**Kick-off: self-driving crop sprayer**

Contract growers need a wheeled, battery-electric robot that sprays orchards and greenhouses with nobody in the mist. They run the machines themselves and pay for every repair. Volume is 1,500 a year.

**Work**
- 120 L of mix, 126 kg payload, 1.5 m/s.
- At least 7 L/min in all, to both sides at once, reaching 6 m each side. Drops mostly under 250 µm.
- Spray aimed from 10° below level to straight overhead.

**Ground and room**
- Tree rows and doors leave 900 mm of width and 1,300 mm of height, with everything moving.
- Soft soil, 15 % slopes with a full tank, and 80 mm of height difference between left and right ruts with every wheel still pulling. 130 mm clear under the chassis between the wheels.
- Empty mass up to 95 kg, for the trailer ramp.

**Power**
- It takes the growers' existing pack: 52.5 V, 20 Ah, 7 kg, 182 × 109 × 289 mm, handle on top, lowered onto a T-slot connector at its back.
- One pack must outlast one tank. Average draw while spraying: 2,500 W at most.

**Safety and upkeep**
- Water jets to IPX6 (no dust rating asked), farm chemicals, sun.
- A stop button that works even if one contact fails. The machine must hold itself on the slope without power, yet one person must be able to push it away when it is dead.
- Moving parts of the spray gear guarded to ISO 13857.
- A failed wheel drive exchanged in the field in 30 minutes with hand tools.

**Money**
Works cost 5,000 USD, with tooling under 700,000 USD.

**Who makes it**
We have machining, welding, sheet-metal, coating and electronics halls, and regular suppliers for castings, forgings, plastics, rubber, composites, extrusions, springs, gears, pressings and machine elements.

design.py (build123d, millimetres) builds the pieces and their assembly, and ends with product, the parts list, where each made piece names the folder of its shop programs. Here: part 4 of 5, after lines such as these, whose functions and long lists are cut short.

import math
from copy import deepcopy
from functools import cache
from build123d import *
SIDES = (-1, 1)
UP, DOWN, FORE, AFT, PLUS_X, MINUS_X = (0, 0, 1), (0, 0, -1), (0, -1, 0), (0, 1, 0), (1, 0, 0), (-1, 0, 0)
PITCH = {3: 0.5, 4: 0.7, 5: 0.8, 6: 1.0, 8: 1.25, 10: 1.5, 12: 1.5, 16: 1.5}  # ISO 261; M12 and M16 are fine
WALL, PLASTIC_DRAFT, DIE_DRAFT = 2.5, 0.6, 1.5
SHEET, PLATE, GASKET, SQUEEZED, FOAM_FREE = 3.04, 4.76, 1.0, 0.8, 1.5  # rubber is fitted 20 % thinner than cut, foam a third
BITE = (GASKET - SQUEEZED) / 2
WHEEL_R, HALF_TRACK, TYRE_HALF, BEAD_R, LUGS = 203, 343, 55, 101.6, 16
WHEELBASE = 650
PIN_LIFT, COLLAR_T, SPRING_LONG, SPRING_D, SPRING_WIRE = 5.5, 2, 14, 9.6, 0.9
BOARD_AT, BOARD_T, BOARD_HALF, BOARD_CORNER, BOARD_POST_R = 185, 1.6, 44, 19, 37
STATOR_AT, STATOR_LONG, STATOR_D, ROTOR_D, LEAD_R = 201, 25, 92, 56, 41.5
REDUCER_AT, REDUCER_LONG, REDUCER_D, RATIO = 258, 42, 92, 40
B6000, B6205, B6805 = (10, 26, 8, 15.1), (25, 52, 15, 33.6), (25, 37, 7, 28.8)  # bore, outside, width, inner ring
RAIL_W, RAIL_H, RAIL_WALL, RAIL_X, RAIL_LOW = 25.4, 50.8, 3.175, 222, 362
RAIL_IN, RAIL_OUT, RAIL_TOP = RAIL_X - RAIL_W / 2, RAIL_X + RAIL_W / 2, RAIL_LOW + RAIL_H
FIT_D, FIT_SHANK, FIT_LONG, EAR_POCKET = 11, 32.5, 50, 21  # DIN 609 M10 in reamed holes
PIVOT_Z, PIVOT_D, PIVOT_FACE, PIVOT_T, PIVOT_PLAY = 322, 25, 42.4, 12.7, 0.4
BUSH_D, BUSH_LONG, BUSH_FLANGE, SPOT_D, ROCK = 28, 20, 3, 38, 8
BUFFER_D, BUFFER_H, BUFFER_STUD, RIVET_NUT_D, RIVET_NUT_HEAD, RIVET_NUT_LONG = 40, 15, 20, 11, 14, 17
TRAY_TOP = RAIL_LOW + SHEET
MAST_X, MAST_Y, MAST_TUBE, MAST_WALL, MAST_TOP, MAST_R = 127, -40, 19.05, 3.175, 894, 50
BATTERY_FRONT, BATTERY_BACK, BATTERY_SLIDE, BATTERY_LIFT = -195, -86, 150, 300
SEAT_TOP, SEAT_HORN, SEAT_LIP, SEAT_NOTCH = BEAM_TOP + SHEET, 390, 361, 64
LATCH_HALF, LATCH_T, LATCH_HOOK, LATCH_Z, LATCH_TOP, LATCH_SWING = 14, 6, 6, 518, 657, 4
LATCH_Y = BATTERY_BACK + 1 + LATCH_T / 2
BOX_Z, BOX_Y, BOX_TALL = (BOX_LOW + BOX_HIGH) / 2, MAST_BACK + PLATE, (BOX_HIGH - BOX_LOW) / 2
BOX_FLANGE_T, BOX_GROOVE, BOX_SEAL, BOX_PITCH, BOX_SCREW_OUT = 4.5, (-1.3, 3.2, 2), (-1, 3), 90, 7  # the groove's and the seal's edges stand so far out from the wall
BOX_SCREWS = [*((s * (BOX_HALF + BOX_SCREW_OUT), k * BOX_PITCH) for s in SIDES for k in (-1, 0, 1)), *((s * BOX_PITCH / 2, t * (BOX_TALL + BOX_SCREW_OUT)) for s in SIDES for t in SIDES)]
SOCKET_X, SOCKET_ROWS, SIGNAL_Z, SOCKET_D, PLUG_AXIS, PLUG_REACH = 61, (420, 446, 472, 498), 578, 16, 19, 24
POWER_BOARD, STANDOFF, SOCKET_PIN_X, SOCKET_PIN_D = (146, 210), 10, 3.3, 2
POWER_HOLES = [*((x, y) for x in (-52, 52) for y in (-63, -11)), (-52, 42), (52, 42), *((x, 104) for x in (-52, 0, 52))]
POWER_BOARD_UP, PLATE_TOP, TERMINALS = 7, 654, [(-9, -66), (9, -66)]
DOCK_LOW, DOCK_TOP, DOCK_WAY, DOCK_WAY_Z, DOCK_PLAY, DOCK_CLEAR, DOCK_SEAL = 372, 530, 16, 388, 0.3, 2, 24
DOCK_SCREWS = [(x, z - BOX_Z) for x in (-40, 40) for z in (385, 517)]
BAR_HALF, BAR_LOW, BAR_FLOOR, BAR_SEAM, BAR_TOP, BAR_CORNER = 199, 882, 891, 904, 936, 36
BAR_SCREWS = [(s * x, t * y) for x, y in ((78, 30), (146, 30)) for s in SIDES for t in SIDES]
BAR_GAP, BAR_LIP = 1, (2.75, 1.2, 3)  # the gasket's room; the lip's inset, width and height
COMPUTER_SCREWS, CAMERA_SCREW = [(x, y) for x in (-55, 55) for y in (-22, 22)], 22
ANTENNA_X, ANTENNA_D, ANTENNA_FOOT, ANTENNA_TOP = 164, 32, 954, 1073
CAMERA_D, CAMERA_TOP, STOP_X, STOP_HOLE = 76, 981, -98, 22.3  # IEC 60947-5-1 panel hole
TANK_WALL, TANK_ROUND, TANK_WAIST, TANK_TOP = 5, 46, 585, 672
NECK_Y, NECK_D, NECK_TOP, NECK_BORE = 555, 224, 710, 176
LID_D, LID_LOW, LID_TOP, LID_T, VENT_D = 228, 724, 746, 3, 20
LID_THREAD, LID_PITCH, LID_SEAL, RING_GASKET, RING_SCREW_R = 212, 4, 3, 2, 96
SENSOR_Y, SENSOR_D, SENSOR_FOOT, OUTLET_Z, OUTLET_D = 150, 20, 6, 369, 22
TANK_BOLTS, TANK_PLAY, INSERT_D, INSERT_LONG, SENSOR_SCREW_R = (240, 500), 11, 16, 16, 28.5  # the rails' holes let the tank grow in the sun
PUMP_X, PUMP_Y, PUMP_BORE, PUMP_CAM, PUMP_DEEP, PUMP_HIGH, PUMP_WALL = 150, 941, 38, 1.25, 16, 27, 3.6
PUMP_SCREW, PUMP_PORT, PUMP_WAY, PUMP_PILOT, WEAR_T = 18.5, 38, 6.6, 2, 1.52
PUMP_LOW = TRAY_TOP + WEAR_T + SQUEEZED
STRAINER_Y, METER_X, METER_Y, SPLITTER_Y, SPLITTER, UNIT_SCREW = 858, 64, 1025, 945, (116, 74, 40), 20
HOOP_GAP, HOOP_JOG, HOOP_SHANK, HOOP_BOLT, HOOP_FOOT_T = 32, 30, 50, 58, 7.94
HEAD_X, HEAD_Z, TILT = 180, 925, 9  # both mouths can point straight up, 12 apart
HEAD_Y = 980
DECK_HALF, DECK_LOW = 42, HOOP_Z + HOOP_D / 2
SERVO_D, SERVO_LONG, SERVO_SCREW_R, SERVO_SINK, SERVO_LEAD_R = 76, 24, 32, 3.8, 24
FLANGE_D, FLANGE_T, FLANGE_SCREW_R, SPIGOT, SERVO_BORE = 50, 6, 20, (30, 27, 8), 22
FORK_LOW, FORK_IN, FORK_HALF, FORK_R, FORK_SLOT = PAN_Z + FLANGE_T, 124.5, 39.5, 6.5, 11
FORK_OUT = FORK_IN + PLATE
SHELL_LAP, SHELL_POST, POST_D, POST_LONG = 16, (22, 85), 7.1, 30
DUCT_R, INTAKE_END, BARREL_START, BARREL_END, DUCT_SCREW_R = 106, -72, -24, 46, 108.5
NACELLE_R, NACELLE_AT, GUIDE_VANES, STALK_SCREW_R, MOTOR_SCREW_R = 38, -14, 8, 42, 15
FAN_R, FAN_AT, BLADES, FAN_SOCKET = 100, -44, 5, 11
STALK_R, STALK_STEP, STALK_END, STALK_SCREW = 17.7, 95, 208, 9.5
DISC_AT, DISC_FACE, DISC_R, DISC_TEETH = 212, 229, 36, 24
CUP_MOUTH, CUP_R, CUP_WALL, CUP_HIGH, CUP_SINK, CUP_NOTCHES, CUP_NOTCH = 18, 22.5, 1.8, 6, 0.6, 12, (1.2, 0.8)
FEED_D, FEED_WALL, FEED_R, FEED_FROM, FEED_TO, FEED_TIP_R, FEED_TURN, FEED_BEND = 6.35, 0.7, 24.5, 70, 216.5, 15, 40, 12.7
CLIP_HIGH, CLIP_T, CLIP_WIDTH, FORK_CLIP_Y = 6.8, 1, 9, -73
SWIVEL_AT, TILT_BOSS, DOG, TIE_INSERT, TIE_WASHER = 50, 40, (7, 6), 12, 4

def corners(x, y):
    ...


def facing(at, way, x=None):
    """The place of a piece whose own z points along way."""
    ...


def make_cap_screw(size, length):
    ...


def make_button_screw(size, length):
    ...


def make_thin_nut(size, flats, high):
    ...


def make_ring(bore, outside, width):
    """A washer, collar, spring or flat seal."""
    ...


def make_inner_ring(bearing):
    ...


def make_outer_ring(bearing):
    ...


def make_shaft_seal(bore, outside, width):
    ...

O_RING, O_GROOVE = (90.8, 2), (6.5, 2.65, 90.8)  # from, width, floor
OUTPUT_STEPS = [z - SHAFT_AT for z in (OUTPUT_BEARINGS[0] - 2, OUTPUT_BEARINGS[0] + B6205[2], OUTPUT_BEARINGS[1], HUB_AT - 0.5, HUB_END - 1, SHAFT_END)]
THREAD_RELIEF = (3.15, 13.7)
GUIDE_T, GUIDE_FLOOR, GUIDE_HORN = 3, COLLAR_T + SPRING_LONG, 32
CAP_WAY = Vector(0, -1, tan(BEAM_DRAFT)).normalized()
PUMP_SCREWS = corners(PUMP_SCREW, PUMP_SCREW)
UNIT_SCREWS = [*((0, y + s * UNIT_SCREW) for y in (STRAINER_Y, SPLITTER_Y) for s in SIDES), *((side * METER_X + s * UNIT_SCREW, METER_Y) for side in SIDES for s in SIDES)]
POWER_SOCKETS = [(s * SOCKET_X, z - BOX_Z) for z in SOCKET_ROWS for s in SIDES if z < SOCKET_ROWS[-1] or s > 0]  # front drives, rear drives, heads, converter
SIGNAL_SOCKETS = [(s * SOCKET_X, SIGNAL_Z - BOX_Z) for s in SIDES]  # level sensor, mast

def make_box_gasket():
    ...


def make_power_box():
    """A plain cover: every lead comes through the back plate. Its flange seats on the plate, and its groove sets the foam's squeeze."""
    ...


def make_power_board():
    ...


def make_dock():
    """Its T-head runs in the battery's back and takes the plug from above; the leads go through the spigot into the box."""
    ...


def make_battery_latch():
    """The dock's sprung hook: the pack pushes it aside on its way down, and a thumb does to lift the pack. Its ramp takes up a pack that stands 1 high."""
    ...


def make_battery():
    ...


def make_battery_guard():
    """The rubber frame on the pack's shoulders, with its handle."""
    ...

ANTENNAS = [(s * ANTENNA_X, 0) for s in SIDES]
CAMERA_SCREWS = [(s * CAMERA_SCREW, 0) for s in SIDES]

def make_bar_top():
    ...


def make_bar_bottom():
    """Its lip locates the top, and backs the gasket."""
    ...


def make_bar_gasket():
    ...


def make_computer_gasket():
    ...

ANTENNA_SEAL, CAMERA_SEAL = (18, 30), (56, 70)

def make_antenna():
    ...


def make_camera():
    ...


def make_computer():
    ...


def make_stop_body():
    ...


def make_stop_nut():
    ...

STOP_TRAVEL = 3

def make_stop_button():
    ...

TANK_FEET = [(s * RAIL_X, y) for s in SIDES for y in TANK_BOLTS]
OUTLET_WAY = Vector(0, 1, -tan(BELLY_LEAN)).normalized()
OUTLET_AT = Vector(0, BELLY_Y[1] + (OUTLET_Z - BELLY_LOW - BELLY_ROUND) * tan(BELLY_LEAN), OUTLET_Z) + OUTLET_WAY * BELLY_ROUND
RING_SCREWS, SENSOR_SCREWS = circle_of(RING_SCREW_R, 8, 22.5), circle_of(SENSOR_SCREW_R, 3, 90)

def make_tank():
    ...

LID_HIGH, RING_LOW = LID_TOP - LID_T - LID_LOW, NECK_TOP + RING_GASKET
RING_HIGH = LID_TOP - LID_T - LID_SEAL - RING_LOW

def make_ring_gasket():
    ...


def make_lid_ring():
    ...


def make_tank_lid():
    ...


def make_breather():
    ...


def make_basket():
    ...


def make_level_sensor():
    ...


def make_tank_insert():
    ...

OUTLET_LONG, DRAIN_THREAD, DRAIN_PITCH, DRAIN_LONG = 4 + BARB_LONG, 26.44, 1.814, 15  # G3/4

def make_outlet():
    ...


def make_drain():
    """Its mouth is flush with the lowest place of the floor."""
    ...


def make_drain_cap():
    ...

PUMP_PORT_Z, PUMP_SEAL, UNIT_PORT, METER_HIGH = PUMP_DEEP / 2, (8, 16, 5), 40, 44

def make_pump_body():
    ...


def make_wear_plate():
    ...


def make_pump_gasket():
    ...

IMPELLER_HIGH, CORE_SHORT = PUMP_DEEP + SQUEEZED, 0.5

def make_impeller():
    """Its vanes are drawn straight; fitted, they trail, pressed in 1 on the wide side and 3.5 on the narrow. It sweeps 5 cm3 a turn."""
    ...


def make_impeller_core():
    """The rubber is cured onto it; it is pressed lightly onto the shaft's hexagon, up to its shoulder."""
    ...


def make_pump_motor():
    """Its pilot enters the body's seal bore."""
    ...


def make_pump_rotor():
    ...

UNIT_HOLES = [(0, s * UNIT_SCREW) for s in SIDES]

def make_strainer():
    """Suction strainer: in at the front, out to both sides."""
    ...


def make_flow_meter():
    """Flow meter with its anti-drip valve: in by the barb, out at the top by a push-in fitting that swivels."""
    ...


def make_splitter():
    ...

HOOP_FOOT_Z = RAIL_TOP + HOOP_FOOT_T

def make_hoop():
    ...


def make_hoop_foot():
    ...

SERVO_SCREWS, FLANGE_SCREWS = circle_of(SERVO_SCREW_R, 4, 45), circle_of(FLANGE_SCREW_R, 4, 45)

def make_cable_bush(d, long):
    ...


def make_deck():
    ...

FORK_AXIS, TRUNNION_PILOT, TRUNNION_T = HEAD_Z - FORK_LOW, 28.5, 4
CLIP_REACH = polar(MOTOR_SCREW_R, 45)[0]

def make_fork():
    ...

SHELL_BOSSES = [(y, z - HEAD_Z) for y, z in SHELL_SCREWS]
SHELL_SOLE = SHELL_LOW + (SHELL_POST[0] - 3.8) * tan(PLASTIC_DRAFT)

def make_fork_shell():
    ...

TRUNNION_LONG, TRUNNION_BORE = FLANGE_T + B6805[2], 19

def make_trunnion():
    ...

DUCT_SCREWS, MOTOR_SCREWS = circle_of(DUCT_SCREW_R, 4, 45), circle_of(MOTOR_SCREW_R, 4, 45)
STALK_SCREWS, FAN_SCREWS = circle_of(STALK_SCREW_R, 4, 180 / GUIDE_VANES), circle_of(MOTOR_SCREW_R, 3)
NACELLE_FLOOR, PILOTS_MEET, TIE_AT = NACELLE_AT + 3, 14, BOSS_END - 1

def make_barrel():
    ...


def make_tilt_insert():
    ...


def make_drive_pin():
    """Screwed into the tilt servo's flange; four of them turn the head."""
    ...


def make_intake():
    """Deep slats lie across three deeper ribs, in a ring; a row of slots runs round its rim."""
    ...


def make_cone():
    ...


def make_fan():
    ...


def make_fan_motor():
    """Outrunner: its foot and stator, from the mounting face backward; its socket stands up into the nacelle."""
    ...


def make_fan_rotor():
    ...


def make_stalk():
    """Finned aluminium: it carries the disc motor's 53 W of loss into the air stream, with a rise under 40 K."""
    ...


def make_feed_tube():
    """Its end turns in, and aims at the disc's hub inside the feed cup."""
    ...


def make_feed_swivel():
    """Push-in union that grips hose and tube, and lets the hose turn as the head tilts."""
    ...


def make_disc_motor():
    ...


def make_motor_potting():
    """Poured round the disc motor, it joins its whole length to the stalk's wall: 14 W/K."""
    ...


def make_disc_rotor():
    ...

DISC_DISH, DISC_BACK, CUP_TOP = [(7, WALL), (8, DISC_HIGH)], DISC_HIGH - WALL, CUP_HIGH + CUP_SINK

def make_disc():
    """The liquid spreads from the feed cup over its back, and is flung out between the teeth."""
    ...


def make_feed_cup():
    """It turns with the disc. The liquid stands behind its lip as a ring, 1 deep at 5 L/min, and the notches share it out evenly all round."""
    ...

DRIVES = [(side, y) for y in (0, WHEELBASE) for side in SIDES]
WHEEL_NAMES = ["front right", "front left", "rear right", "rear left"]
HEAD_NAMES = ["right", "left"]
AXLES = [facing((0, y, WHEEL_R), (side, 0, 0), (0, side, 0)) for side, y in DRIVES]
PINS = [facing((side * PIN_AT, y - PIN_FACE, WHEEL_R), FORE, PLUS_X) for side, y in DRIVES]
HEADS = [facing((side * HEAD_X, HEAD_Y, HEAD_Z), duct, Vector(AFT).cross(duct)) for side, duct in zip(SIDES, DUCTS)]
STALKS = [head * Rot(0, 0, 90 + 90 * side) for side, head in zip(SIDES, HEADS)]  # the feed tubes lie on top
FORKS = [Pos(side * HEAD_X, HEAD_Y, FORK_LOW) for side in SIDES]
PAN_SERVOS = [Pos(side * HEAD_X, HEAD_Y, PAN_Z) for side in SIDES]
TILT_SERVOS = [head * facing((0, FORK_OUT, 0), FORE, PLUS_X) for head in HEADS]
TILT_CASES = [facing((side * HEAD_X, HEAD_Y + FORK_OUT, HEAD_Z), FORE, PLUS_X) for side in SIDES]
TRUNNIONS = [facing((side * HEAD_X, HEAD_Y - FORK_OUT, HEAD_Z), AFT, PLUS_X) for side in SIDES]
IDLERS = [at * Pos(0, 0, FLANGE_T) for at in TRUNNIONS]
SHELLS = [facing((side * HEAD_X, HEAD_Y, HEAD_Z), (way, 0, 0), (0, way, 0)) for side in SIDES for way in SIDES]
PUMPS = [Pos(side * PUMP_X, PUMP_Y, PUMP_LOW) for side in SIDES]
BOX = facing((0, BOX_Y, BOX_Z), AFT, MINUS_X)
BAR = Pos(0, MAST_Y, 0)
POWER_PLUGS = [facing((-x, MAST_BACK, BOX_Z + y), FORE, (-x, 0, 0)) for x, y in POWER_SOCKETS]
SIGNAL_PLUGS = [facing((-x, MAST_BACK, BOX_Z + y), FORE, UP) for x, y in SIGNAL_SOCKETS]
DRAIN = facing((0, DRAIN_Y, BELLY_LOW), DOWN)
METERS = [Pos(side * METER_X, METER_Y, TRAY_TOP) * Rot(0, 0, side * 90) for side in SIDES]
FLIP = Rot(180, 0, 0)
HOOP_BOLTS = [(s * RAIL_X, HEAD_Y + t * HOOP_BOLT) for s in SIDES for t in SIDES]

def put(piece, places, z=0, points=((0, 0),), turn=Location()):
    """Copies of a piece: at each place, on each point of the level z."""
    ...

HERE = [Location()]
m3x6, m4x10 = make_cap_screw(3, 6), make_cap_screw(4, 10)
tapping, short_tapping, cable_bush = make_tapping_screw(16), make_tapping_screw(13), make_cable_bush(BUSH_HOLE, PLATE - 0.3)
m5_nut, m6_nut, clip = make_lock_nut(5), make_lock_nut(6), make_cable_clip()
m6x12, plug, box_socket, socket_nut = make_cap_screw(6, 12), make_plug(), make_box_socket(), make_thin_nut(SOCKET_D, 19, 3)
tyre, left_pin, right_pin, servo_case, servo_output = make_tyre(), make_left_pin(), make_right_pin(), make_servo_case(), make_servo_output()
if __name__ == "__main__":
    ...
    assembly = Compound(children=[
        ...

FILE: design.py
        *put(make_ring(3, 4.2, STANDOFF), [BOX], -PLATE, POWER_HOLES),  # Standoff
        BOX * Pos(0, POWER_BOARD_UP, STANDOFF - PLATE) * make_power_board(),  # Power board-1
        *put(m3x6, [BOX], STANDOFF - PLATE + BOARD_T, POWER_HOLES),  # Board screw
        BOX * Pos(0, 0, BOX_GROOVE[2] * (1 - FOAM_FREE) / 2) * make_box_gasket(),  # Box gasket-1
        BOX * make_power_box(),  # Power box-1
        *put(m4x10, [BOX], BOX_FLANGE_T, BOX_SCREWS),  # Box screw
        *put(box_socket, [BOX], 0, POWER_SOCKETS),  # Power socket
        *put(box_socket, [BOX], 0, SIGNAL_SOCKETS),  # Signal socket
        *put(socket_nut, POWER_PLUGS + SIGNAL_PLUGS),  # Socket nut
        *put(plug, SIGNAL_PLUGS),  # Signal plug
        BOX * Pos(0, DOCK_WAY_Z - BOX_Z, -PLATE - SQUEEZED - BITE) * make_ring(DOCK_WAY, DOCK_SEAL, GASKET),  # Dock seal-1
        BOX * Pos(0, 0, -PLATE) * make_dock(),  # Battery dock-1
        *put(make_cap_screw(4, 8), [BOX], -PLATE - 4, DOCK_SCREWS, FLIP),  # Dock screw
        make_battery_latch(),  # Battery latch-1
        make_battery(),  # Battery-1
        make_battery_guard(),  # Battery guard-1
        BAR * make_bar_bottom(),  # Bar bottom-1
        BAR * Pos(0, 0, BAR_SEAM + BAR_GAP * (1 - FOAM_FREE) / 2) * make_bar_gasket(),  # Bar gasket-1
        BAR * make_bar_top(),  # Bar top-1
        *put(make_cap_screw(6, 16), [BAR], MAST_TOP + 3, [(s * MAST_X, 0) for s in SIDES]),  # Mast screw
        *put(make_ring(4.3, 8, 1), [BAR], BAR_SEAM - WALL, BAR_SCREWS, FLIP),  # Bar screw seal
        *put(tapping, [BAR], BAR_SEAM - WALL - 1, BAR_SCREWS, FLIP),  # Bar screw
        *put(make_ring(*ANTENNA_SEAL, GASKET), [BAR], ANTENNA_FOOT - BITE, ANTENNAS),  # Antenna gasket
        *put(make_antenna(), [BAR], ANTENNA_FOOT, ANTENNAS),  # Antenna
        *put(make_thin_nut(12, 18, 6), [BAR], ANTENNA_FOOT - WALL, ANTENNAS, FLIP),  # Antenna nut
        BAR * Pos(0, 0, BAR_TOP - BITE) * make_ring(*CAMERA_SEAL, GASKET),  # Camera gasket-1
        BAR * Pos(0, 0, BAR_TOP) * make_camera(),  # Camera-1
        *put(m4x10, [BAR], BAR_TOP - WALL, CAMERA_SCREWS, FLIP),  # Camera screw
        BAR * Pos(0, 0, BAR_FLOOR - SQUEEZED - BITE) * make_computer_gasket(),  # Computer gasket-1
        BAR * Pos(0, 0, BAR_FLOOR - SQUEEZED) * make_computer(),  # Computer-1
        *put(m4x10, [BAR], BAR_FLOOR + WALL, COMPUTER_SCREWS),  # Computer screw
        BAR * Pos(STOP_X, 0, BAR_TOP) * make_stop_body(),  # Stop switch-1
        BAR * Pos(STOP_X, 0, BAR_TOP) * make_stop_button(),  # Stop button-1
        BAR * Pos(STOP_X, 0, BAR_TOP - WALL) * make_stop_nut(),  # Stop nut-1

        make_tank(),  # Tank-1
        *put(make_tank_insert(), HERE, RAIL_TOP, TANK_FEET),  # Tank insert
        *put(make_ring(8.4, 24, 2), HERE, RAIL_LOW, TANK_FEET, FLIP),  # Tank washer
        *put(make_cap_screw(8, 65), HERE, RAIL_LOW - 2, TANK_FEET, FLIP),  # Tank bolt
        Pos(0, SENSOR_Y, TANK_TOP) * make_level_sensor(),  # Level sensor-1
        *put(short_tapping, [Pos(0, SENSOR_Y, TANK_TOP)], SENSOR_FOOT, SENSOR_SCREWS),  # Sensor screw
        facing(OUTLET_AT, OUTLET_WAY) * make_outlet(),  # Tank outlet-1
        DRAIN * make_drain(),  # Drain-1
        DRAIN * Pos(0, 0, DRAIN_LONG - BITE) * make_ring(18, 26, GASKET),  # Drain washer-1
        DRAIN * make_drain_cap(),  # Drain cap-1
        Pos(0, NECK_Y, NECK_TOP + RING_GASKET * (1 - FOAM_FREE) / 2) * make_ring_gasket(),  # Ring gasket-1
        Pos(0, NECK_Y, RING_LOW) * make_lid_ring(),  # Lid ring-1
        *put(short_tapping, [Pos(0, NECK_Y, RING_LOW)], LID_T, RING_SCREWS),  # Ring screw
        Pos(0, NECK_Y, RING_LOW + RING_HIGH) * make_basket(),  # Basket-1
        Pos(0, NECK_Y, RING_LOW + RING_HIGH + LID_SEAL * (1 - FOAM_FREE) / 2) * make_ring(LID_THREAD - 10, LID_THREAD, FOAM_FREE * LID_SEAL),  # Lid seal-1
        Pos(0, NECK_Y, LID_LOW) * make_tank_lid(),  # Tank lid-1
        Pos(0, NECK_Y, LID_TOP) * make_breather(),  # Breather-1
        *put(make_wear_plate(), PUMPS, -SQUEEZED - WEAR_T),  # Wear plate
        *put(make_pump_gasket(), PUMPS, -SQUEEZED - BITE),  # Pump gasket
        *put(make_pump_body(), PUMPS),  # Pump body
        *put(make_impeller(), PUMPS, -SQUEEZED),  # Impeller
        *put(make_impeller_core(), PUMPS, CORE_SHORT - SQUEEZED),  # Impeller core
        *put(make_shaft_seal(*PUMP_SEAL), PUMPS, PUMP_DEEP + 3),  # Pump seal
        *put(make_pump_motor(), PUMPS, PUMP_HIGH),  # Pump motor
        *put(make_pump_rotor(), PUMPS, PUMP_HIGH),  # Pump rotor
        *put(make_cap_screw(4, 40), PUMPS, RAIL_LOW - PUMP_LOW, PUMP_SCREWS, FLIP),  # Pump screw
        Pos(0, STRAINER_Y, TRAY_TOP) * make_strainer(),  # Strainer-1
        Pos(0, SPLITTER_Y, TRAY_TOP) * make_splitter(),  # Harness splitter-1
        *put(make_flow_meter(), METERS),  # Flow meter
        *put(m4x10, HERE, RAIL_LOW, UNIT_SCREWS, FLIP),  # Tray screw

        *put(make_hoop(), HERE, 0, [(0, HEAD_Y + s * HOOP_GAP) for s in SIDES]),  # Hoop
        *put(make_hoop_foot(), HERE, RAIL_TOP, [(s * RAIL_X, HEAD_Y) for s in SIDES]),  # Hoop foot
        *put(make_deck(), HERE, DECK_LOW, [(s * HEAD_X, HEAD_Y) for s in SIDES]),  # Head deck
        *put(cable_bush, HERE, DECK_LOW, [(s * HEAD_X, HEAD_Y) for s in SIDES]),  # Cable bush
        *put(make_cap_screw(6, 70), HERE, HOOP_FOOT_Z, HOOP_BOLTS),  # Hoop bolt
        *put(servo_case, PAN_SERVOS + TILT_CASES),  # Servo case
        *put(servo_output, PAN_SERVOS + TILT_SERVOS),  # Servo output
        *put(make_cap_screw(4, 25), PAN_SERVOS + [at * Pos(0, 0, -SERVO_LONG) * FLIP for at in TILT_CASES], -SERVO_SINK, SERVO_SCREWS),  # Servo screw
        *put(make_fork(), FORKS),  # Fork
        *put(make_cap_screw(4, 12), FORKS, PLATE, FLANGE_SCREWS),  # Fork screw
        *put(clip, FORKS, PLATE, [(0, FORK_CLIP_Y)]),  # Cable clip
        *put(make_button_screw(4, 6), FORKS, PLATE + CLIP_T, [(CLIP_REACH, FORK_CLIP_Y)]),  # Clip screw
        *put(make_ring(4, POST_D, POST_LONG), FORKS, PLATE, corners(*SHELL_POST), FLIP),  # Shell post
        *put(make_button_screw(4, 8), FORKS, SHELL_SOLE - FORK_LOW, corners(*SHELL_POST), FLIP),  # Post screw
        *put(make_trunnion(), TRUNNIONS),  # Trunnion
        *put(make_cable_bush(TRUNNION_BORE, TRUNNION_LONG + TRUNNION_T), TRUNNIONS, -TRUNNION_T),  # Trunnion bush
        *put(make_cap_screw(4, 8), TRUNNIONS, -TRUNNION_T, FLANGE_SCREWS, FLIP),  # Trunnion screw
        *put(make_inner_ring(B6805), IDLERS),  # Tilt bearing inner
        *put(make_outer_ring(B6805), IDLERS),  # Tilt bearing outer
        *put(make_fork_shell(), SHELLS),  # Fork shell
        *put(tapping, SHELLS, WALL - SHELL_LAP, SHELL_BOSSES),  # Shell screw
        *put(make_barrel(), HEADS),  # Barrel
        *put(make_tilt_insert(), TILT_SERVOS, FORK_OUT - TIE_AT, turn=FLIP),  # Tilt insert
        *put(make_drive_pin(), TILT_SERVOS, FLANGE_T, FLANGE_SCREWS),  # Drive pin
        *put(make_ring(6.4, 28, TIE_WASHER), TILT_SERVOS, 1 - SERVO_LONG, turn=FLIP),  # Tilt washer
        *put(make_button_screw(6, 45), TILT_SERVOS, 1 - SERVO_LONG - TIE_WASHER, turn=FLIP),  # Tilt bolt
        *put(make_intake(), HEADS),  # Intake
        *put(tapping, HEADS, BARREL_START - 3, DUCT_SCREWS, FLIP),  # Intake screw
        *put(make_cone(), HEADS),  # Cone
        *put(tapping, HEADS, BARREL_END + WALL, DUCT_SCREWS),  # Cone screw
        *put(make_fan_motor(), HEADS, NACELLE_AT),  # Fan motor
        *put(make_fan_rotor(), HEADS, NACELLE_AT),  # Fan rotor
        *put(clip, HEADS, NACELLE_FLOOR, [(0, -CLIP_REACH)]),  # Cable clip
        *[head * Pos(x, y, NACELLE_FLOOR + CLIP_T * (x > 0 > y)) * m4x10 for head in HEADS for x, y in MOTOR_SCREWS],  # Fan motor screw
        *put(make_fan(), HEADS, FAN_AT),  # Fan
        *put(make_button_screw(4, 8), HEADS, FAN_AT - 3, FAN_SCREWS, FLIP),  # Fan screw
        *put(make_stalk(), STALKS),  # Stalk
        *put(tapping, STALKS, BARREL_END + 3, STALK_SCREWS),  # Stalk screw
        *put(make_feed_tube(), STALKS, FEED_FROM, [(FEED_R, 0)]),  # Feed tube
        *put(make_feed_swivel(), STALKS, SWIVEL_AT, [(FEED_R, 0)]),  # Feed swivel
        *put(make_disc_motor(), STALKS, STALK_END - WALL),  # Disc motor
        *put(make_motor_potting(), STALKS, STALK_END - WALL),  # Motor potting
        *put(make_disc_rotor(), STALKS, STALK_END - WALL),  # Disc rotor
        *put(make_button_screw(3, 6), STALKS, STALK_END, [(0, s * STALK_SCREW) for s in SIDES]),  # Disc motor screw
        *put(make_disc(), STALKS, DISC_AT),  # Disc
        *put(make_feed_cup(), STALKS, DISC_AT + DISC_BACK - CUP_HIGH),  # Feed cup
        *put(m5_nut, STALKS, DISC_AT + WALL),  # Disc nut
    ])

    def made(name, material, finish, **more):
        return {name: {"folder": name.lower().replace(" ", "_"), "material": material, "finish": finish, **more}}

    def unit(name, bought, material, finish, grams=None, **more):
        return {name: {"bought": bought, "material": material, "finish": finish, **({"grams": grams} if grams else {}), **more}}

    def fixings(sizes):
        return {name: {"bought": size, "material": "stainless steel 304", "finish": "stainless steel"} for size, names in sizes.items() for name in names}

    def thread(d, start, end, points=((0, 0),), male=False, pitch=None):
        return [{"male": male, "d": d, "pitch": pitch or PITCH[d], "from": [x, y, start], "to": [x, y, end]} for x, y in points]

    def nth(name, k, each=1):
        """The copies of a piece that belong to the k-th of like units."""
        return [f"{name}-{k * each + i + 1}" for i in range(each)]

    def one(name, k):
        return f"{name}-{k + 1}"

    def step(copies, way=UP, travel=60, **more):
        return {"put": [copies] if isinstance(copies, str) else copies, "from": list(way), "travel": travel, **more}

    def group(name, first, *steps):
        return {"group": name, "steps": [{"put": [first] if isinstance(first, str) else first}, *steps]}

    BLACK, DARK, TEAL, STEEL = "#17191d paint", "#1c1e22 plastic", "#12384a plastic", "steel"
    TUBE, SHEET_AL, DIE_CAST, STAINLESS, NYLON = "aluminium 6061-T6", "aluminium 5052-H32", "aluminium A380", "stainless steel 304", "PA6-GF30"
    WHEEL = "4.00-8 lug tyre with tube on a steel rim, 4 x M10 on PCD 100"
    MOTOR = "frameless brushless motor 92 x 25, 48 V 250 W, 0.85 N m rated, 2.1 N m peak, 3000 rpm"
    BRAKE = "spring-applied brake 62 x 14, 48 V 7 W, 2 N m"
    REDUCER = f"two-stage planetary reducer 92 x 42, {RATIO}:1, 80 N m"
    PACK = "lithium battery pack 52.5 V 20 Ah 1050 Wh, 120 A, with protection, thermistor and fuse"
    DOCK = "blind-mate battery socket 60 V 120 A with guide and sprung latch"
    POWER_POLES, SIGNAL_POLES = "M16, keyed, 2 x 30 A and 4 signal poles", "M16, keyed, 8 x 5 A"
    LID = "sprayer tank lid 212 x 4 with screw ring, seal and breather valve"
    STOP = "emergency stop switch 22 mm, two NC contacts in an IP67 block, twist release"
    SERVO = "hollow-shaft servo actuator 76 x 24, 24 V 40 W, with planetary gearbox 36:1, absolute encoder and CAN driver"
    PUMP_MOTOR, FAN_MOTOR, DISC_MOTOR = "brushless gear motor 42, 24 V 60 W, 3:1, 1000 rpm, with driver", "brushless outrunner motor 60, 48 V 300 W, 7000 rpm, with driver", "sealed brushless motor 30 x 90, 48 V 300 W, 16000 rpm, with driver"
    pieces = {
        **made("Rail", TUBE, BLACK), **made("Beam sleeve", TUBE, BLACK), **made("Bumper sleeve", TUBE, BLACK), **made("Pivot plate", TUBE, BLACK), **made("Pivot bridge", SHEET_AL, BLACK), **made("Pivot floor", SHEET_AL, BLACK), **made("Pump tray", SHEET_AL, BLACK),
        **made("Front beam", "aluminium A356", BLACK), **made("Rear beam", "aluminium A356", BLACK), **made("Pivot pin", STAINLESS, "stainless steel"), **made("Pivot keeper", STAINLESS, "stainless steel"),
        **made("Bumper", "mild steel S235", "#b3122c paint"), **made("Bumper plug", TUBE, "aluminium"),
        **made("Gear housing", DIE_CAST, BLACK), **made("Motor housing", DIE_CAST, BLACK), **made("End shield", DIE_CAST, "aluminium"), **made("Drive cover", DIE_CAST, BLACK),
        **made("Cover gasket", "rubber NBR", "black rubber"), **made("Driver board", "FR4", "green"),
        **made("Rotor shaft", "steel C45", STEEL), **made("Output shaft", "alloy steel 42CrMo4", STEEL, threads=thread(16, OUTPUT_STEPS[4] + THREAD_RELIEF[0], OUTPUT_STEPS[5], male=True)), **made("Hub", "steel C45", "zinc steel"), **made("Bearing spacer", "mild steel S235", STEEL),
        **made("Right freewheel pin", "stainless steel 420", "stainless steel"), **made("Left freewheel pin", "stainless steel 420", "stainless steel"), **made("Pin spring", STAINLESS, "stainless steel"), **made("Pin guide", NYLON, DARK),
        **made("Upright", TUBE, BLACK), **made("Mast foot", TUBE, BLACK), **made("Battery seat", SHEET_AL, BLACK), **made("Battery collar", NYLON, DARK),
        **made("Back plate", SHEET_AL, "black anodised"), **made("Power board", "FR4", "green"), **made("Box gasket", "foam", "black rubber"), **made("Power box", "PA6-GF30 V0", DARK),
        **made("Bar bottom", "ASA", "#16202a plastic"), **made("Bar top", "ASA", "#16202a plastic"), **made("Bar gasket", "foam", "black rubber"), **made("Computer gasket", "rubber EPDM", "black rubber"),
        **made("Tank", "HDPE", "#ecebe4 plastic"),
        **made("Wear plate", "stainless steel 316", "stainless steel"), **made("Pump gasket", "rubber FKM", "black rubber"), **made("Pump body", "PP-GF30", DARK), **made("Impeller", "rubber FKM", "black rubber"), **made("Impeller core", "stainless steel 316", "stainless steel"),
        **made("Hoop", TUBE, BLACK), **made("Hoop foot", TUBE, BLACK), **made("Head deck", TUBE, BLACK),
        **made("Fork", SHEET_AL, "black anodised"), **made("Trunnion", TUBE, "aluminium"), **made("Fork shell", "ASA", "#142530 plastic"),
        **made("Barrel", NYLON, TEAL), **made("Intake", "ASA", TEAL), **made("Cone", "ASA", TEAL), **made("Fan", NYLON, DARK), **made("Stalk", DIE_CAST, BLACK), **made("Feed tube", "stainless steel 316", "blackened steel"), **made("Disc", "PP-GF30", DARK), **made("Feed cup", "PP-GF30", DARK),

        **unit("Rail cap", "ribbed tube plug 50.8 x 25.4", "PP", DARK), **unit("Mast insert", "threaded tube insert 19 x 19, M6", NYLON, DARK, threads=thread(6, 0, -18)),
        **unit("Buffer", "cylindrical rubber buffer 40 x 15, 55 Shore A, with M8 stud", "rubber NR", "black rubber", threads=thread(8, 0, BUFFER_STUD, male=True)),
        **unit("Rivet nut", "countersunk blind rivet nut M8", STAINLESS, "stainless steel", threads=thread(8, 0, RIVET_NUT_LONG)),
        **unit("Pivot bush", "flanged polymer plain bearing 25 x 28 x 23", "acetal (POM)", DARK),
        **unit("Beam screw", "fitted bolt DIN 609 M10 x 50, 8.8", "steel C45", "zinc steel", threads=thread(10, -FIT_SHANK, -FIT_LONG, male=True)), **unit("Beam cap", "push-in cap 16 for a hole of 6", "PP", DARK),
        **unit("Bearing circlip", "circlip DIN 472 52 x 2", "spring steel", "blackened steel", flexible=True),
        "Shield O-ring": {"bought": "ORING %gx%g" % O_RING, "material": "rubber NBR"}, "Encoder magnet": {"bought": "MAGNET 6x2.5"}, "Standoff": {"bought": f"STANDOFF M3x{STANDOFF}"}, "Shell post": {"bought": f"STANDOFF M4x{POST_LONG}"}, "Tilt insert": {"bought": f"INSERT M6x{TIE_INSERT}"},
        **{f"{name} {ring}": {"bought": f"BEARING {size}"} for name, size in (("Rotor bearing", 6000), ("Wheel bearing", 6205), ("Tilt bearing", 6805)) for ring in ("inner", "outer")},
        **unit("Drive socket", f"sealed screw-in socket {POWER_POLES}, with leads", "PBT-GF30", "#39424c plastic", 25, threads=thread(SOCKET_D, 0, -7, male=True) + thread(SOCKET_D, 3, 10, male=True)),
        **{name: piece for kind, poles in (("Power", POWER_POLES), ("Signal", SIGNAL_POLES)) for name, piece in {
            **unit(f"{kind} plug", f"sealed elbow plug {poles}", "PBT-GF30", "#39424c plastic", 25, threads=thread(SOCKET_D, 3.5, 10)),
            **unit(f"{kind} socket", f"sealed board socket {poles}", "PBT-GF30", "#39424c plastic", 12, threads=thread(SOCKET_D, -2, -PLATE - 10, male=True))}.items()},
        **unit("Socket nut", "panel nut M16 x 1.5", STAINLESS, "stainless steel", threads=thread(SOCKET_D, 0, 3)),
        **unit("Wheel stator", MOTOR, "electrical steel M270-35A", "copper", 620), **unit("Wheel rotor", MOTOR, "mild steel S235", STEEL, 250),
        **unit("Brake", BRAKE, "mild steel S235", "zinc steel", 210), **unit("Brake disc", BRAKE, "steel C45", STEEL, 30),
        **unit("Reducer ring", REDUCER, "alloy steel 42CrMo4", "blackened steel", 620), **unit("Reducer sun", REDUCER, "case-hardening steel 16MnCr5", STEEL, 35), **unit("Reducer carrier", REDUCER, "case-hardening steel 16MnCr5", STEEL, 520),
        **unit("Key", "parallel key DIN 6885 A 6 x 6 x 25", "alloy steel 42CrMo4", STEEL), **unit("Carrier key", "parallel key DIN 6885 AB 6 x 6 x 20", "alloy steel 42CrMo4", STEEL),
        **unit("Pin bush", "hardened guide bush DIN 179 A 6.4 x 12 x 10", "case-hardening steel 16MnCr5", STEEL), **unit("Hub seal", "double-lip shaft seal 35 x 47 x 7", "rubber NBR", "black rubber"),
        **unit("Rim", WHEEL, "steel DC01", BLACK, 1400), **unit("Tyre", WHEEL, "rubber NR", "#2b2a2a rubber", 2700),
        **unit("Tie seal", "sealing washer 5 x 9 x 1", "PA6", DARK), **unit("Pin seal", "rod seal 6.35 x 12 x 3", "rubber NBR", "black rubber"),
        **unit("Dock seal", "flat gasket 16 x 24 x 1", "rubber EPDM", "black rubber"), **unit("Oval grommet", "split oval grommet 44 x 25", "rubber EPDM", "black rubber"),

        **unit("Cable bush", "push-in cable bush 24", "PA6", DARK), **unit("Trunnion bush", "push-in cable bush 19", "PA6", DARK),
        **unit("Pin collar", "press-on shaft collar 6.35 x 13.5 x 2", STAINLESS, "stainless steel"), **unit("Blanking plug", "blanking plug 12", "rubber EPDM", "black rubber"),
        **unit("Battery", PACK, "aluminium 5052-H32", "#8d8a92 paint", 6700), **unit("Battery guard", PACK, "TPE", DARK, 300),
        **unit("Battery dock", DOCK, "PA6-GF30 V0", DARK, 320), **unit("Battery latch", DOCK, "PA6-GF30 V0", DARK, 40), **unit("Seat pad", "self-adhesive rubber pad 90 x 20 x 3", "rubber EPDM", "black rubber"),
        **unit("Antenna gasket", "flat gasket 18 x 30 x 1", "rubber EPDM", "black rubber"), **unit("Camera gasket", "flat gasket 56 x 70 x 1", "rubber EPDM", "black rubber"), **unit("Bar screw seal", "sealing washer 4.3 x 8 x 1", "PA6", DARK),
        **unit("Antenna", "RTK and radio antenna 32 x 119, M12 stud", "ASA", "#16202a plastic", 60, threads=thread(12, 0, -11, male=True)),
        **unit("Camera", "camera module 1920 x 1080, 150 x 105 degrees, 24 V 3 W", "PC", "#16202a plastic", 150, threads=thread(4, 0, 9, CAMERA_SCREWS)),
        **unit("Computer", "navigation computer with RTK receiver, inertial sensor and radio, 24 V 15 W", DIE_CAST, "#c4c0bd paint", 380, threads=thread(4, 0, -9, COMPUTER_SCREWS)),
        **unit("Stop switch", STOP, "PA6", "#e8a820 plastic", 30, threads=thread(22, 0, -12, male=True, pitch=1)), **unit("Stop button", STOP, "PA6", "#c8202a plastic", 10),
        **unit("Stop nut", "panel nut M22 x 1", "PA6", DARK, threads=thread(22, 0, -5, pitch=1)),
        **unit("Tank insert", "blind knurled mould-in insert M8, 16 x 16", "brass", "brass", threads=thread(8, 0, INSERT_LONG - 1.5)), **unit("Tank washer", "large washer ISO 7093 M8", STAINLESS, "stainless steel"),
        **unit("Drain", "spin-weld drain G3/4", "HDPE", DARK, threads=thread(DRAIN_THREAD, 4, DRAIN_LONG, male=True, pitch=DRAIN_PITCH)), **unit("Drain washer", "flat gasket 18 x 26 x 1", "rubber FKM", "black rubber"),
        **unit("Drain cap", "wing cap G3/4", "PP", DARK, threads=thread(DRAIN_THREAD, 5, DRAIN_LONG, pitch=DRAIN_PITCH)), **unit("Level sensor", "ultrasonic level sensor 24 V 1 W, with gasket", "PP", DARK, 70),
        **unit("Tank outlet", "spin-weld hose barb 13", "HDPE", DARK), **unit("Basket", "filler basket 176 x 120", "PP", "white plastic"),
        **unit("Lid ring", LID, "PP", DARK, threads=thread(LID_THREAD, LID_LOW - RING_LOW, RING_HIGH, male=True, pitch=LID_PITCH)), **unit("Ring gasket", "closed-cell EPDM gasket 212 x 176 x 3 for a lid ring", "foam", "black rubber"),
        **unit("Tank lid", LID, "PP", "#a9aeb4 plastic", threads=thread(LID_THREAD, 0, LID_HIGH - LID_SEAL, pitch=LID_PITCH)), **unit("Lid seal", LID, "foam", "black rubber"), **unit("Breather", LID, "PP", "#c23048 plastic"),
        **unit("Pump seal", "shaft seal 8 x 16 x 5", "rubber FKM", "black rubber"),
        **unit("Pump motor", PUMP_MOTOR, TUBE, "black anodised", 360, threads=thread(4, 0, 8, PUMP_SCREWS)), **unit("Pump rotor", PUMP_MOTOR, "stainless steel 316", STEEL, 170),
        **unit("Strainer", "suction strainer 50 mesh with shut-off valve, two outlets and brass nuts", "PP", DARK, 120, threads=thread(4, 0, 8, UNIT_HOLES)),
        **unit("Harness splitter", "potted distributor 60 V with converter 24 V 35 A, 3 inlets and 10 fused outlets", DIE_CAST, BLACK, 600, threads=thread(4, 0, 8, UNIT_HOLES)),
        **unit("Flow meter", "flow meter 0.3 to 6 L/min with anti-drip valve, 24 V 0.5 W", "PP", DARK, 70, threads=thread(4, 0, 8, UNIT_HOLES)),
        **unit("Servo case", SERVO, TUBE, "black anodised", 260), **unit("Servo output", SERVO, TUBE, "aluminium", 110, threads=thread(4, FLANGE_T, FLANGE_T - 9, FLANGE_SCREWS)),
        **unit("Drive pin", "threaded drive pin 7 x 6, M4", STAINLESS, "stainless steel", threads=thread(4, 0, -7, male=True)), **unit("Tilt washer", "heavy washer 6.4 x 28 x 4", STAINLESS, "stainless steel"),
        **unit("Cable clip", "rubber-lined P-clip DIN 3016 8 x 9, M4", STAINLESS, "stainless steel", 4), **unit("Motor potting", "thermally conductive potting compound, 1.5 W/mK", "silicone", "grey rubber", 28),
        **unit("Feed swivel", "swivelling push-in union for hose 8 and tube 6.35", "acetal (POM)", DARK),
        **unit("Fan motor", FAN_MOTOR, TUBE, "black anodised", 230, threads=thread(4, 0, -9, MOTOR_SCREWS)), **unit("Fan rotor", FAN_MOTOR, TUBE, "black anodised", 130, threads=thread(4, FAN_AT - NACELLE_AT, FAN_AT - NACELLE_AT + 7, FAN_SCREWS)),
        **unit("Disc motor", DISC_MOTOR, TUBE, "black anodised", 270, threads=thread(3, 0, -6, [(0, s * STALK_SCREW) for s in SIDES])),
        **unit("Disc rotor", DISC_MOTOR, "stainless steel 316", STEEL, 75, threads=thread(5, DISC_AT - STALK_END + 2 * WALL - 0.2, DISC_AT - STALK_END + WALL + 9.5, male=True)),
        # Every screw into metal has a thread-locking patch, which also seals it; every nut on a bolt has a nylon insert.
        **fixings({"ISO4762 M3x6": ["Board screw"], "ISO4762 M3x16": ["Brake screw"], "ISO4762 M4x8": ["Dock screw", "Trunnion screw"], "ISO4762 M4x12": ["Fork screw"],
                   "ISO4762 M4x10": ["Box screw", "Guide screw", "Camera screw", "Computer screw", "Tray screw", "Fan motor screw"], "ISO4762 M4x25": ["Servo screw"], "ISO4762 M4x40": ["Pump screw"],
                   "ISO4762 M5x30": ["Collar bolt"], "ISO4762 M5x70": ["Tie screw"], "ISO4762 M6x12": ["Seat screw", "Keeper screw"], "ISO4762 M6x16": ["Mast screw"], "ISO4762 M6x60": ["Bumper bolt"],
                   "ISO4762 M6x70": ["Hoop bolt"], "ISO4762 M6x80": ["Mast bolt"], "ISO4762 M8x35": ["Mount screw"], "ISO4762 M8x60": ["Rear mount screw"], "ISO4762 M8x65": ["Tank bolt"],
                   "ISO7380 M3x4": ["Port screw"], "ISO7380 M3x6": ["Disc motor screw"], "ISO7380 M4x6": ["Clip screw"], "ISO7380 M4x8": ["Fan screw", "Post screw"], "ISO7380 M5x30": ["Plate bolt"], "ISO7380 M6x45": ["Tilt bolt"], "ISO4017 M10x16": ["Wheel bolt"], "ISO7089 M10": ["Wheel washer"],
                   "TAPPING 4.2x13": ["Ring screw", "Sensor screw"], "TAPPING 4.2x16": ["Bar screw", "Shell screw", "Intake screw", "Cone screw", "Stalk screw"], "ISO7040 M5": ["Collar nut", "Plate nut", "Disc nut"], "ISO7040 M6": ["Bumper nut", "Rail nut"],
                   "ISO10511 M16x1.5": ["Hub nut"], "ISO7089 M16": ["Hub washer"], "ISO4035 M12x1.5": ["Antenna nut"]}),
    }

    box_sockets = nth("Power socket", 0, len(POWER_SOCKETS)) + nth("Signal socket", 0, len(SIGNAL_SOCKETS))
    bodies = {"frame": ["Rail-1"], "rocker": ["Rear beam-1", "Pivot bush-1", "Pivot bush-2"], "stop button": ["Stop button-1"], "lid": ["Tank lid-1", "Lid seal-1", "Breather-1"], "battery": ["Battery-1", "Battery guard-1"],
              "latch": ["Battery latch-1"], "drain cap": ["Drain cap-1", "Drain washer-1"]}
    joins = [*([rail, part, "weld"] for rail in nth("Rail", 0, 2) for part in ("Pivot plate-1", "Pivot plate-2", "Pivot bridge-1", "Pump tray-1")),  # MIG
             *(["Pivot bridge-1", plate, "weld"] for plate in nth("Pivot plate", 0, 2)),  # MIG
             *([one("Pivot floor", k), part, "weld"] for k in (0, 1) for part in (*nth("Pivot plate", 0, 2), one("Rail", k))),  # MIG, from below
             *([one(sleeve, k), one("Rail", k // 2), "weld"] for sleeve in ("Beam sleeve", "Bumper sleeve") for k in range(4)),  # TIG, dressed flush
             *([one("Upright", k), one("Mast foot", k), "weld"] for k in (0, 1)),  # TIG
             *([hoop, one(part, k), "weld"] for hoop in nth("Hoop", 0, 2) for part in ("Hoop foot", "Head deck") for k in (0, 1)),  # TIG
             # Caps, inserts, bushes and grommets hold by ribs or barbs, and the blind standoffs are clinched; all are drawn plain
             *([one("Oval grommet", k), one("Pivot plate", k // 2), "press"] for k in range(4)), *([one("Cable bush", k), one("Pivot plate", k), "press"] for k in (0, 1)),
             *([one("Rail cap", k), one("Rail", k % 2), "press"] for k in range(4)), *([one("Mast insert", k), one("Upright", k), "press"] for k in (0, 1)),
             *([bush, "Rear beam-1", "press"] for bush in nth("Pivot bush", 0, 2)), *([c, "Back plate-1", "press"] for c in nth("Standoff", 0, 9)),
             *([c, "Tank-1", "weld"] for c in ("Drain-1", "Tank outlet-1")),  # spin weld
             *(["Tank-1", c, "overmould"] for c in nth("Tank insert", 0, 4)), *([c, "Front beam-1", "press"] for c in nth("Beam cap", 0, 2)), *([c, "Battery seat-1", "glue"] for c in nth("Seat pad", 0, 2)),
             *([c, "Power board-1", "solder"] for c in box_sockets), ["Basket-1", "Lid ring-1", "rests"],
             *([one("Rivet nut", k), one("Rail", k), "crimp"] for k in (0, 1))]
    joints = [{"name": "rocker", "type": "hinge", "on": "frame", "moves": "rocker", "at": [0, WHEELBASE, PIVOT_Z], "axis": AFT, "range": [-ROCK, ROCK], "holds_by": "load"},  # the ground turns it
              {"name": "stop", "type": "slide", "on": "frame", "moves": "stop button", "at": [STOP_X, MAST_Y, BAR_TOP], "axis": DOWN, "range": [0, STOP_TRAVEL], "holds_by": ["Stop switch-1", "Stop button-1"]},
              {"name": "lid", "type": "screw", "on": "frame", "moves": "lid", "at": [0, NECK_Y, NECK_TOP], "axis": UP, "pitch": LID_PITCH, "range": [0, 1530], "comes_out": True},
              {"name": "drain cap", "type": "screw", "on": "frame", "moves": "drain cap", "at": DRAIN.position, "axis": DOWN, "pitch": DRAIN_PITCH, "range": [0, 2160], "comes_out": True},
              {"name": "latch", "type": "hinge", "on": "frame", "moves": "latch", "at": [0, LATCH_Y, LATCH_Z], "axis": MINUS_X, "range": [0, LATCH_SWING], "holds_by": ["Battery dock-1", "Battery latch-1"]},
              {"name": "battery", "type": "slide", "on": "frame", "moves": "battery", "at": [0, BATTERY_BACK, SEAT_TOP], "axis": UP, "range": [0, BATTERY_SLIDE], "comes_out": True, "after": {"latch": LATCH_SWING},
               "holds_by": "hand"}]  # then it is lifted on, out of the collar
    stops = [{"joint": "rocker", "at": s * ROCK, "between": ["Rear beam-1", one("Buffer", k)]} for k, s in enumerate((1, -1))]
    stops.append({"joint": "battery", "at": 0, "between": ["Battery-1", "Seat pad-1"]})
    couples, drives, springs, wheels, cables = [], [], [], [], []
    order = [group("frame", "Pump tray-1", step(nth("Pivot plate", 0, 2), UP), step("Pivot bridge-1"), step(nth("Pivot floor", 0, 2), DOWN), step("Rail-1", MINUS_X), step("Rail-2", PLUS_X),
                   *(step(nth("Beam sleeve", k, 2) + nth("Bumper sleeve", k, 2), (s, 0, 0), 30) for k, s in enumerate(SIDES))), {"put": ["@frame"]},
             step([*nth("Oval grommet", 0, 2), "Cable bush-1"], FORE, 15), step([*nth("Oval grommet", 1, 2), "Cable bush-2"], AFT, 15),
             step(["Rail cap-1", "Rail cap-2"], FORE, 20), step(["Rail cap-3", "Rail cap-4"], AFT, 20), step(nth("Rivet nut", 0, 2), DOWN, 25), step(nth("Buffer", 0, 2), DOWN, 25),
             *(group(f"upright {k + 1}", one("Upright", k), step(one("Mast foot", k), (s, 0, 0), 30), step(one("Mast insert", k), UP, 30)) for k, s in enumerate(SIDES)),
             step("@upright 1"), step("@upright 2"), step(nth("Mast bolt", 0, 4), UP, 90), step(nth("Rail nut", 0, 4), DOWN, 15),
             step("Front beam-1", DOWN), step(nth("Beam screw", 0, 2), MINUS_X), step(nth("Beam screw", 1, 2), PLUS_X), step(nth("Beam cap", 0, 2), CAP_WAY, 10),
             group("rear beam", "Rear beam-1", step("Pivot bush-1", FORE, 30), step("Pivot bush-2", AFT, 30)), step("@rear beam", DOWN, 120), step("Pivot pin-1", AFT, 130),
             step("Pivot keeper-1", PLUS_X, 50), step(nth("Keeper screw", 0, 2), AFT, 20)]

    for k, ((side, y), name, axle) in enumerate(zip(DRIVES, WHEEL_NAMES, AXLES)):
        c = lambda piece: one(piece, k)
        carrier, out, inward = "rocker" if y else "frame", (side, 0, 0), (-side, 0, 0)
        wheel, rotor, lever = f"{name} wheel", f"{name} rotor", f"{name} pin"
        pin = one("Left freewheel pin" if side > 0 else "Right freewheel pin", k // 2)
        small_in, small_out, large_in, large_out = (nth(piece, k, 2) for piece in ("Rotor bearing inner", "Rotor bearing outer", "Wheel bearing inner", "Wheel bearing outer"))
        keys, mounts = nth("Key", k, 2) + nth("Carrier key", k, 2), nth("Rear mount screw" if y else "Mount screw", k % 2, 4)
        bodies[carrier] += [*map(c, ("Gear housing", "Motor housing", "End shield", "Shield O-ring", "Cover gasket", "Drive cover", "Drive socket", "Power plug", "Driver board", "Wheel stator", "Brake", "Reducer ring", "Bearing spacer", "Bearing circlip", "Hub seal", "Pin bush", "Pin seal", "Pin guide", "Pin spring", "Blanking plug")),
                            *small_out, *large_out, *nth("Tie seal", k, 4), *nth("Tie screw", k, 4), *nth("Port screw", k, 4), *nth("Board screw", k, 3), *nth("Brake screw", k, 3), *mounts, *nth("Guide screw", k, 2)]
        bodies[wheel] = [*map(c, ("Output shaft", "Reducer carrier", "Hub", "Hub washer", "Hub nut", "Rim", "Tyre")), *large_in, *keys, *nth("Wheel washer", k, 4), *nth("Wheel bolt", k, 4)]
        bodies[rotor] = [*map(c, ("Rotor shaft", "Wheel rotor", "Encoder magnet", "Brake disc", "Reducer sun")), *small_in]
        bodies[lever] = [pin, c("Pin collar")]
        # The end shield is pressed in with retaining compound, which seals its seat. The stator is bonded, as the hot housing would let go of a press fit.
        joins += [[c("End shield"), c("Motor housing"), "press"], [c("Wheel stator"), c("Motor housing"), "glue"], [c("Wheel rotor"), c("Rotor shaft"), "press"], [c("Encoder magnet"), c("Rotor shaft"), "glue"],
                  [small_out[0], c("Motor housing"), "press"], [small_out[1], c("End shield"), "press"], *([ring, c("Rotor shaft"), "press"] for ring in small_in),
                  *([ring, c("Gear housing"), "press"] for ring in [*large_out, c("Hub seal"), c("Pin bush"), c("Pin seal"), c("Blanking plug")]), *([ring, c("Output shaft"), "press"] for ring in large_in + keys[:2]), [c("Pin collar"), pin, "press"]]
        centre, pin_at = [side * HALF_TRACK, y, WHEEL_R], PINS[k].position
        joints += [{"name": wheel, "type": "hinge", "on": carrier, "moves": wheel, "at": centre, "axis": PLUS_X},
                   {"name": rotor, "type": "hinge", "on": carrier, "moves": rotor, "at": [side * STATOR_AT, y, WHEEL_R], "axis": PLUS_X},
                   {"name": lever, "type": "turn-slide", "on": carrier, "moves": lever, "at": pin_at, "axis": FORE, "range": {"slide": [0, PIN_LIFT], "turn": sorted([0, side * 90])}, "after": {f"{lever}.slide": PIN_LIFT}}]
        stops += [{"joint": f"{lever}.slide", "at": at, "between": [c("Pin collar"), c(piece)]} for at, piece in ((0, "Gear housing"), (PIN_LIFT, "Pin guide"))]
        springs.append({"copy": c("Pin spring"), "from": [lever, pin_at + Vector(FORE) * COLLAR_T], "to": [carrier, pin_at + Vector(FORE) * GUIDE_FLOOR]})
        couples.append({"follows": rotor, "drive": wheel, "ratio": RATIO, "between": [c("Reducer sun"), c("Reducer carrier")], "unit": True})
        drives.append({"joint": wheel, "by": [c("Wheel stator"), c("Wheel rotor")], "rated": 30, "peak": 75, "speed": 425, "brake": True})
        wheels.append([wheel, c("Tyre")])
        order += [group(f"{name} shaft", c("Output shaft"), step([large_in[0], large_out[0]], inward), step(c("Bearing spacer"), out, 80), step([large_in[1], large_out[1]], out, 70), step(keys[::2], DOWN, 10), step(keys[1::2], UP, 10)),
                  group(rotor, c("Rotor shaft"), step(c("Wheel rotor"), out, 80), step([small_in[0], small_out[0]], inward, 20), step([small_in[1], small_out[1]], out), step(c("Encoder magnet"), inward, 10)),
                  group(f"{name} motor", c("Motor housing"), step(c("Wheel stator"), out), step(f"@{rotor}", out), step(c("End shield"), out), step(c("Shield O-ring"), out, 40),
                        step([c("Brake"), c("Brake disc")], out), step(nth("Brake screw", k, 3), out, 30), step(c("Driver board"), inward, 20), step(nth("Board screw", k, 3), inward, 20)),
                  group(lever, pin, step(c("Pin guide"), AFT), step(c("Pin spring"), AFT), step(c("Pin collar"), AFT, 30)),
                  group(f"{name} cover", c("Drive cover"), step(c("Drive socket"), inward, 20)),
                  group(f"{name} drive", c("Gear housing"), step(c("Pin bush"), FORE, 20), step(f"@{name} shaft", inward, 170), step(c("Bearing circlip"), inward, 80), step(c("Hub seal"), out),
                        step([c("Reducer ring"), c("Reducer sun"), c("Reducer carrier")], inward, 80), step(c("Hub"), out), step(c("Hub washer"), out, 30), step(c("Hub nut"), out, 30),
                        step(f"@{name} motor", inward), step(c("Cover gasket"), inward, 30), step(f"@{name} cover", inward, 40), step(nth("Tie seal", k, 4), inward, 15), step(nth("Tie screw", k, 4), inward, 80),
                        *(step(nth("Port screw", 2 * k + i, 2), (0, side * s, 0), 10) for i, s in enumerate(SIDES)),
                        step(c("Pin seal"), FORE, 10), step(f"@{lever}", FORE, 30), step(nth("Guide screw", k, 2), FORE, 20), step(c("Blanking plug"), AFT, 15)),
                  step(f"@{name} drive", DOWN, 80), step(mounts, UP, 65 if y else 40), step(c("Power plug"), inward, 15)]

    order += [step("Battery seat-1", FORE, 200), step(nth("Seat screw", 0, 4), UP, 20), step(nth("Seat pad", 0, 2), UP, 50),
              step("Battery collar-1", FORE), step(nth("Collar bolt", 0, 2), MINUS_X, 40), step(nth("Collar bolt", 1, 2), PLUS_X, 40), step(nth("Collar nut", 0, 2), PLUS_X, 12), step(nth("Collar nut", 1, 2), MINUS_X, 12),
              group("power board", "Power board-1", step(box_sockets, FORE, 20)),
              group("power box", "Back plate-1", step(nth("Standoff", 0, 9), FORE, 15), step("@power board", AFT, 30), step(nth("Board screw", 0, 21)[12:], AFT, 15), step(nth("Socket nut", 0, len(box_sockets)), FORE, 15),
                    step("Dock seal-1", FORE, 15), step(["Battery dock-1", "Battery latch-1"], FORE, 30), step(nth("Dock screw", 0, 4), FORE, 70),  # the dock's leads are bolted to the board before the cover goes on
                    step("Box gasket-1", AFT, 20), step("Power box-1", AFT), step(nth("Box screw", 0, len(BOX_SCREWS)), AFT, 15)),
              step("@power box", AFT, 100), step(nth("Plate bolt", 0, 4), FORE, 40), step(nth("Plate nut", 0, 4), AFT, 15),
              step(nth("Power plug", 0, 4 + len(POWER_SOCKETS))[4:] + nth("Signal plug", 0, 2), FORE, 15),
              group("bumper", "Bumper-1", step(nth("Bumper plug", 0, 2), AFT)), step("@bumper", FORE), step(nth("Bumper bolt", 0, 2), MINUS_X, 70), step(nth("Bumper bolt", 1, 2), PLUS_X, 70), step(nth("Bumper nut", 0, 2), PLUS_X, 15), step(nth("Bumper nut", 1, 2), MINUS_X, 15),
              step(["Strainer-1", "Harness splitter-1", "Flow meter-1", "Flow meter-2"]), step(nth("Tray screw", 0, 8), DOWN, 20)]
    for k, (side, name) in enumerate(zip(SIDES, HEAD_NAMES)):
        c, pump = lambda piece: one(piece, k), f"{name} pump"
        bodies[pump] = [c("Pump rotor"), c("Impeller"), c("Impeller core")]
        joins += [[c("Pump seal"), c("Pump body"), "press"], [c("Impeller"), c("Impeller core"), "overmould"], [c("Impeller core"), c("Pump rotor"), "press"]]
        joints.append({"name": pump, "type": "hinge", "on": "frame", "moves": pump, "at": PUMPS[k].position, "axis": UP})
        drives.append({"joint": pump, "by": [c("Pump motor"), c("Pump rotor")], "rated": 0.51, "peak": 1.5, "speed": 6000})
        order += [group(f"{name} impeller", c("Impeller core"), step(c("Impeller"), UP, 20)),
                  group(pump, c("Pump body"), step(c("Pump seal"), UP, 15), step([c("Pump motor"), c("Pump rotor")], UP, 40), step(f"@{name} impeller", DOWN, 30)),
                  step(c("Wear plate")), step(c("Pump gasket")), step(f"@{pump}"), step(nth("Pump screw", k, 4), DOWN, 45)]
    order += [group("tank", "Tank-1", step(nth("Tank insert", 0, 4), DOWN, 30), step("Tank outlet-1", OUTLET_WAY, 20), step("Drain-1", DOWN, 20), step("Drain washer-1", DOWN, 10), step("Drain cap-1", DOWN, 20),
                    step("Level sensor-1", UP, 20), step(nth("Sensor screw", 0, 3), UP, 40)), step("@tank", UP, 120), step(nth("Tank washer", 0, 4), DOWN, 10), step(nth("Tank bolt", 0, 4), DOWN, 70),
              step("Ring gasket-1", UP, 10), step("Lid ring-1", UP, 10), step(nth("Ring screw", 0, 8), UP, 45), step("Basket-1", UP, 150), step(bodies["lid"], UP, 30),
              group("bar bottom", "Bar bottom-1", step("Computer gasket-1", DOWN, 20), step("Computer-1", DOWN, 20), step(nth("Computer screw", 0, 4), UP, 20)), step("@bar bottom", UP, 30), step(nth("Mast screw", 0, 2), UP, 25), step("Bar gasket-1", UP, 10),
              group("bar top", "Bar top-1", step([*nth("Antenna gasket", 0, 2), "Camera gasket-1"], UP, 25), step(nth("Antenna", 0, 2), UP, 20), step(nth("Antenna nut", 0, 2), DOWN), step("Camera-1", UP, 20), step(nth("Camera screw", 0, 2), DOWN, 45),
                    step(["Stop switch-1", "Stop button-1"], UP, 40), step("Stop nut-1", DOWN, 40)), step("@bar top", UP, 30), step(nth("Bar screw seal", 0, 8), DOWN, 30), step(nth("Bar screw", 0, 8), DOWN, 40),
              group("stand", "Hoop foot-1", step("Hoop-1"), step("Hoop foot-2", DOWN), step("Hoop-2"), step(nth("Head deck", 0, 2)), step(nth("Cable bush", 1, 2), DOWN, 10)), step("@stand"), step(nth("Hoop bolt", 0, 4), UP, 70), step(nth("Rail nut", 1, 4), DOWN, 15)]
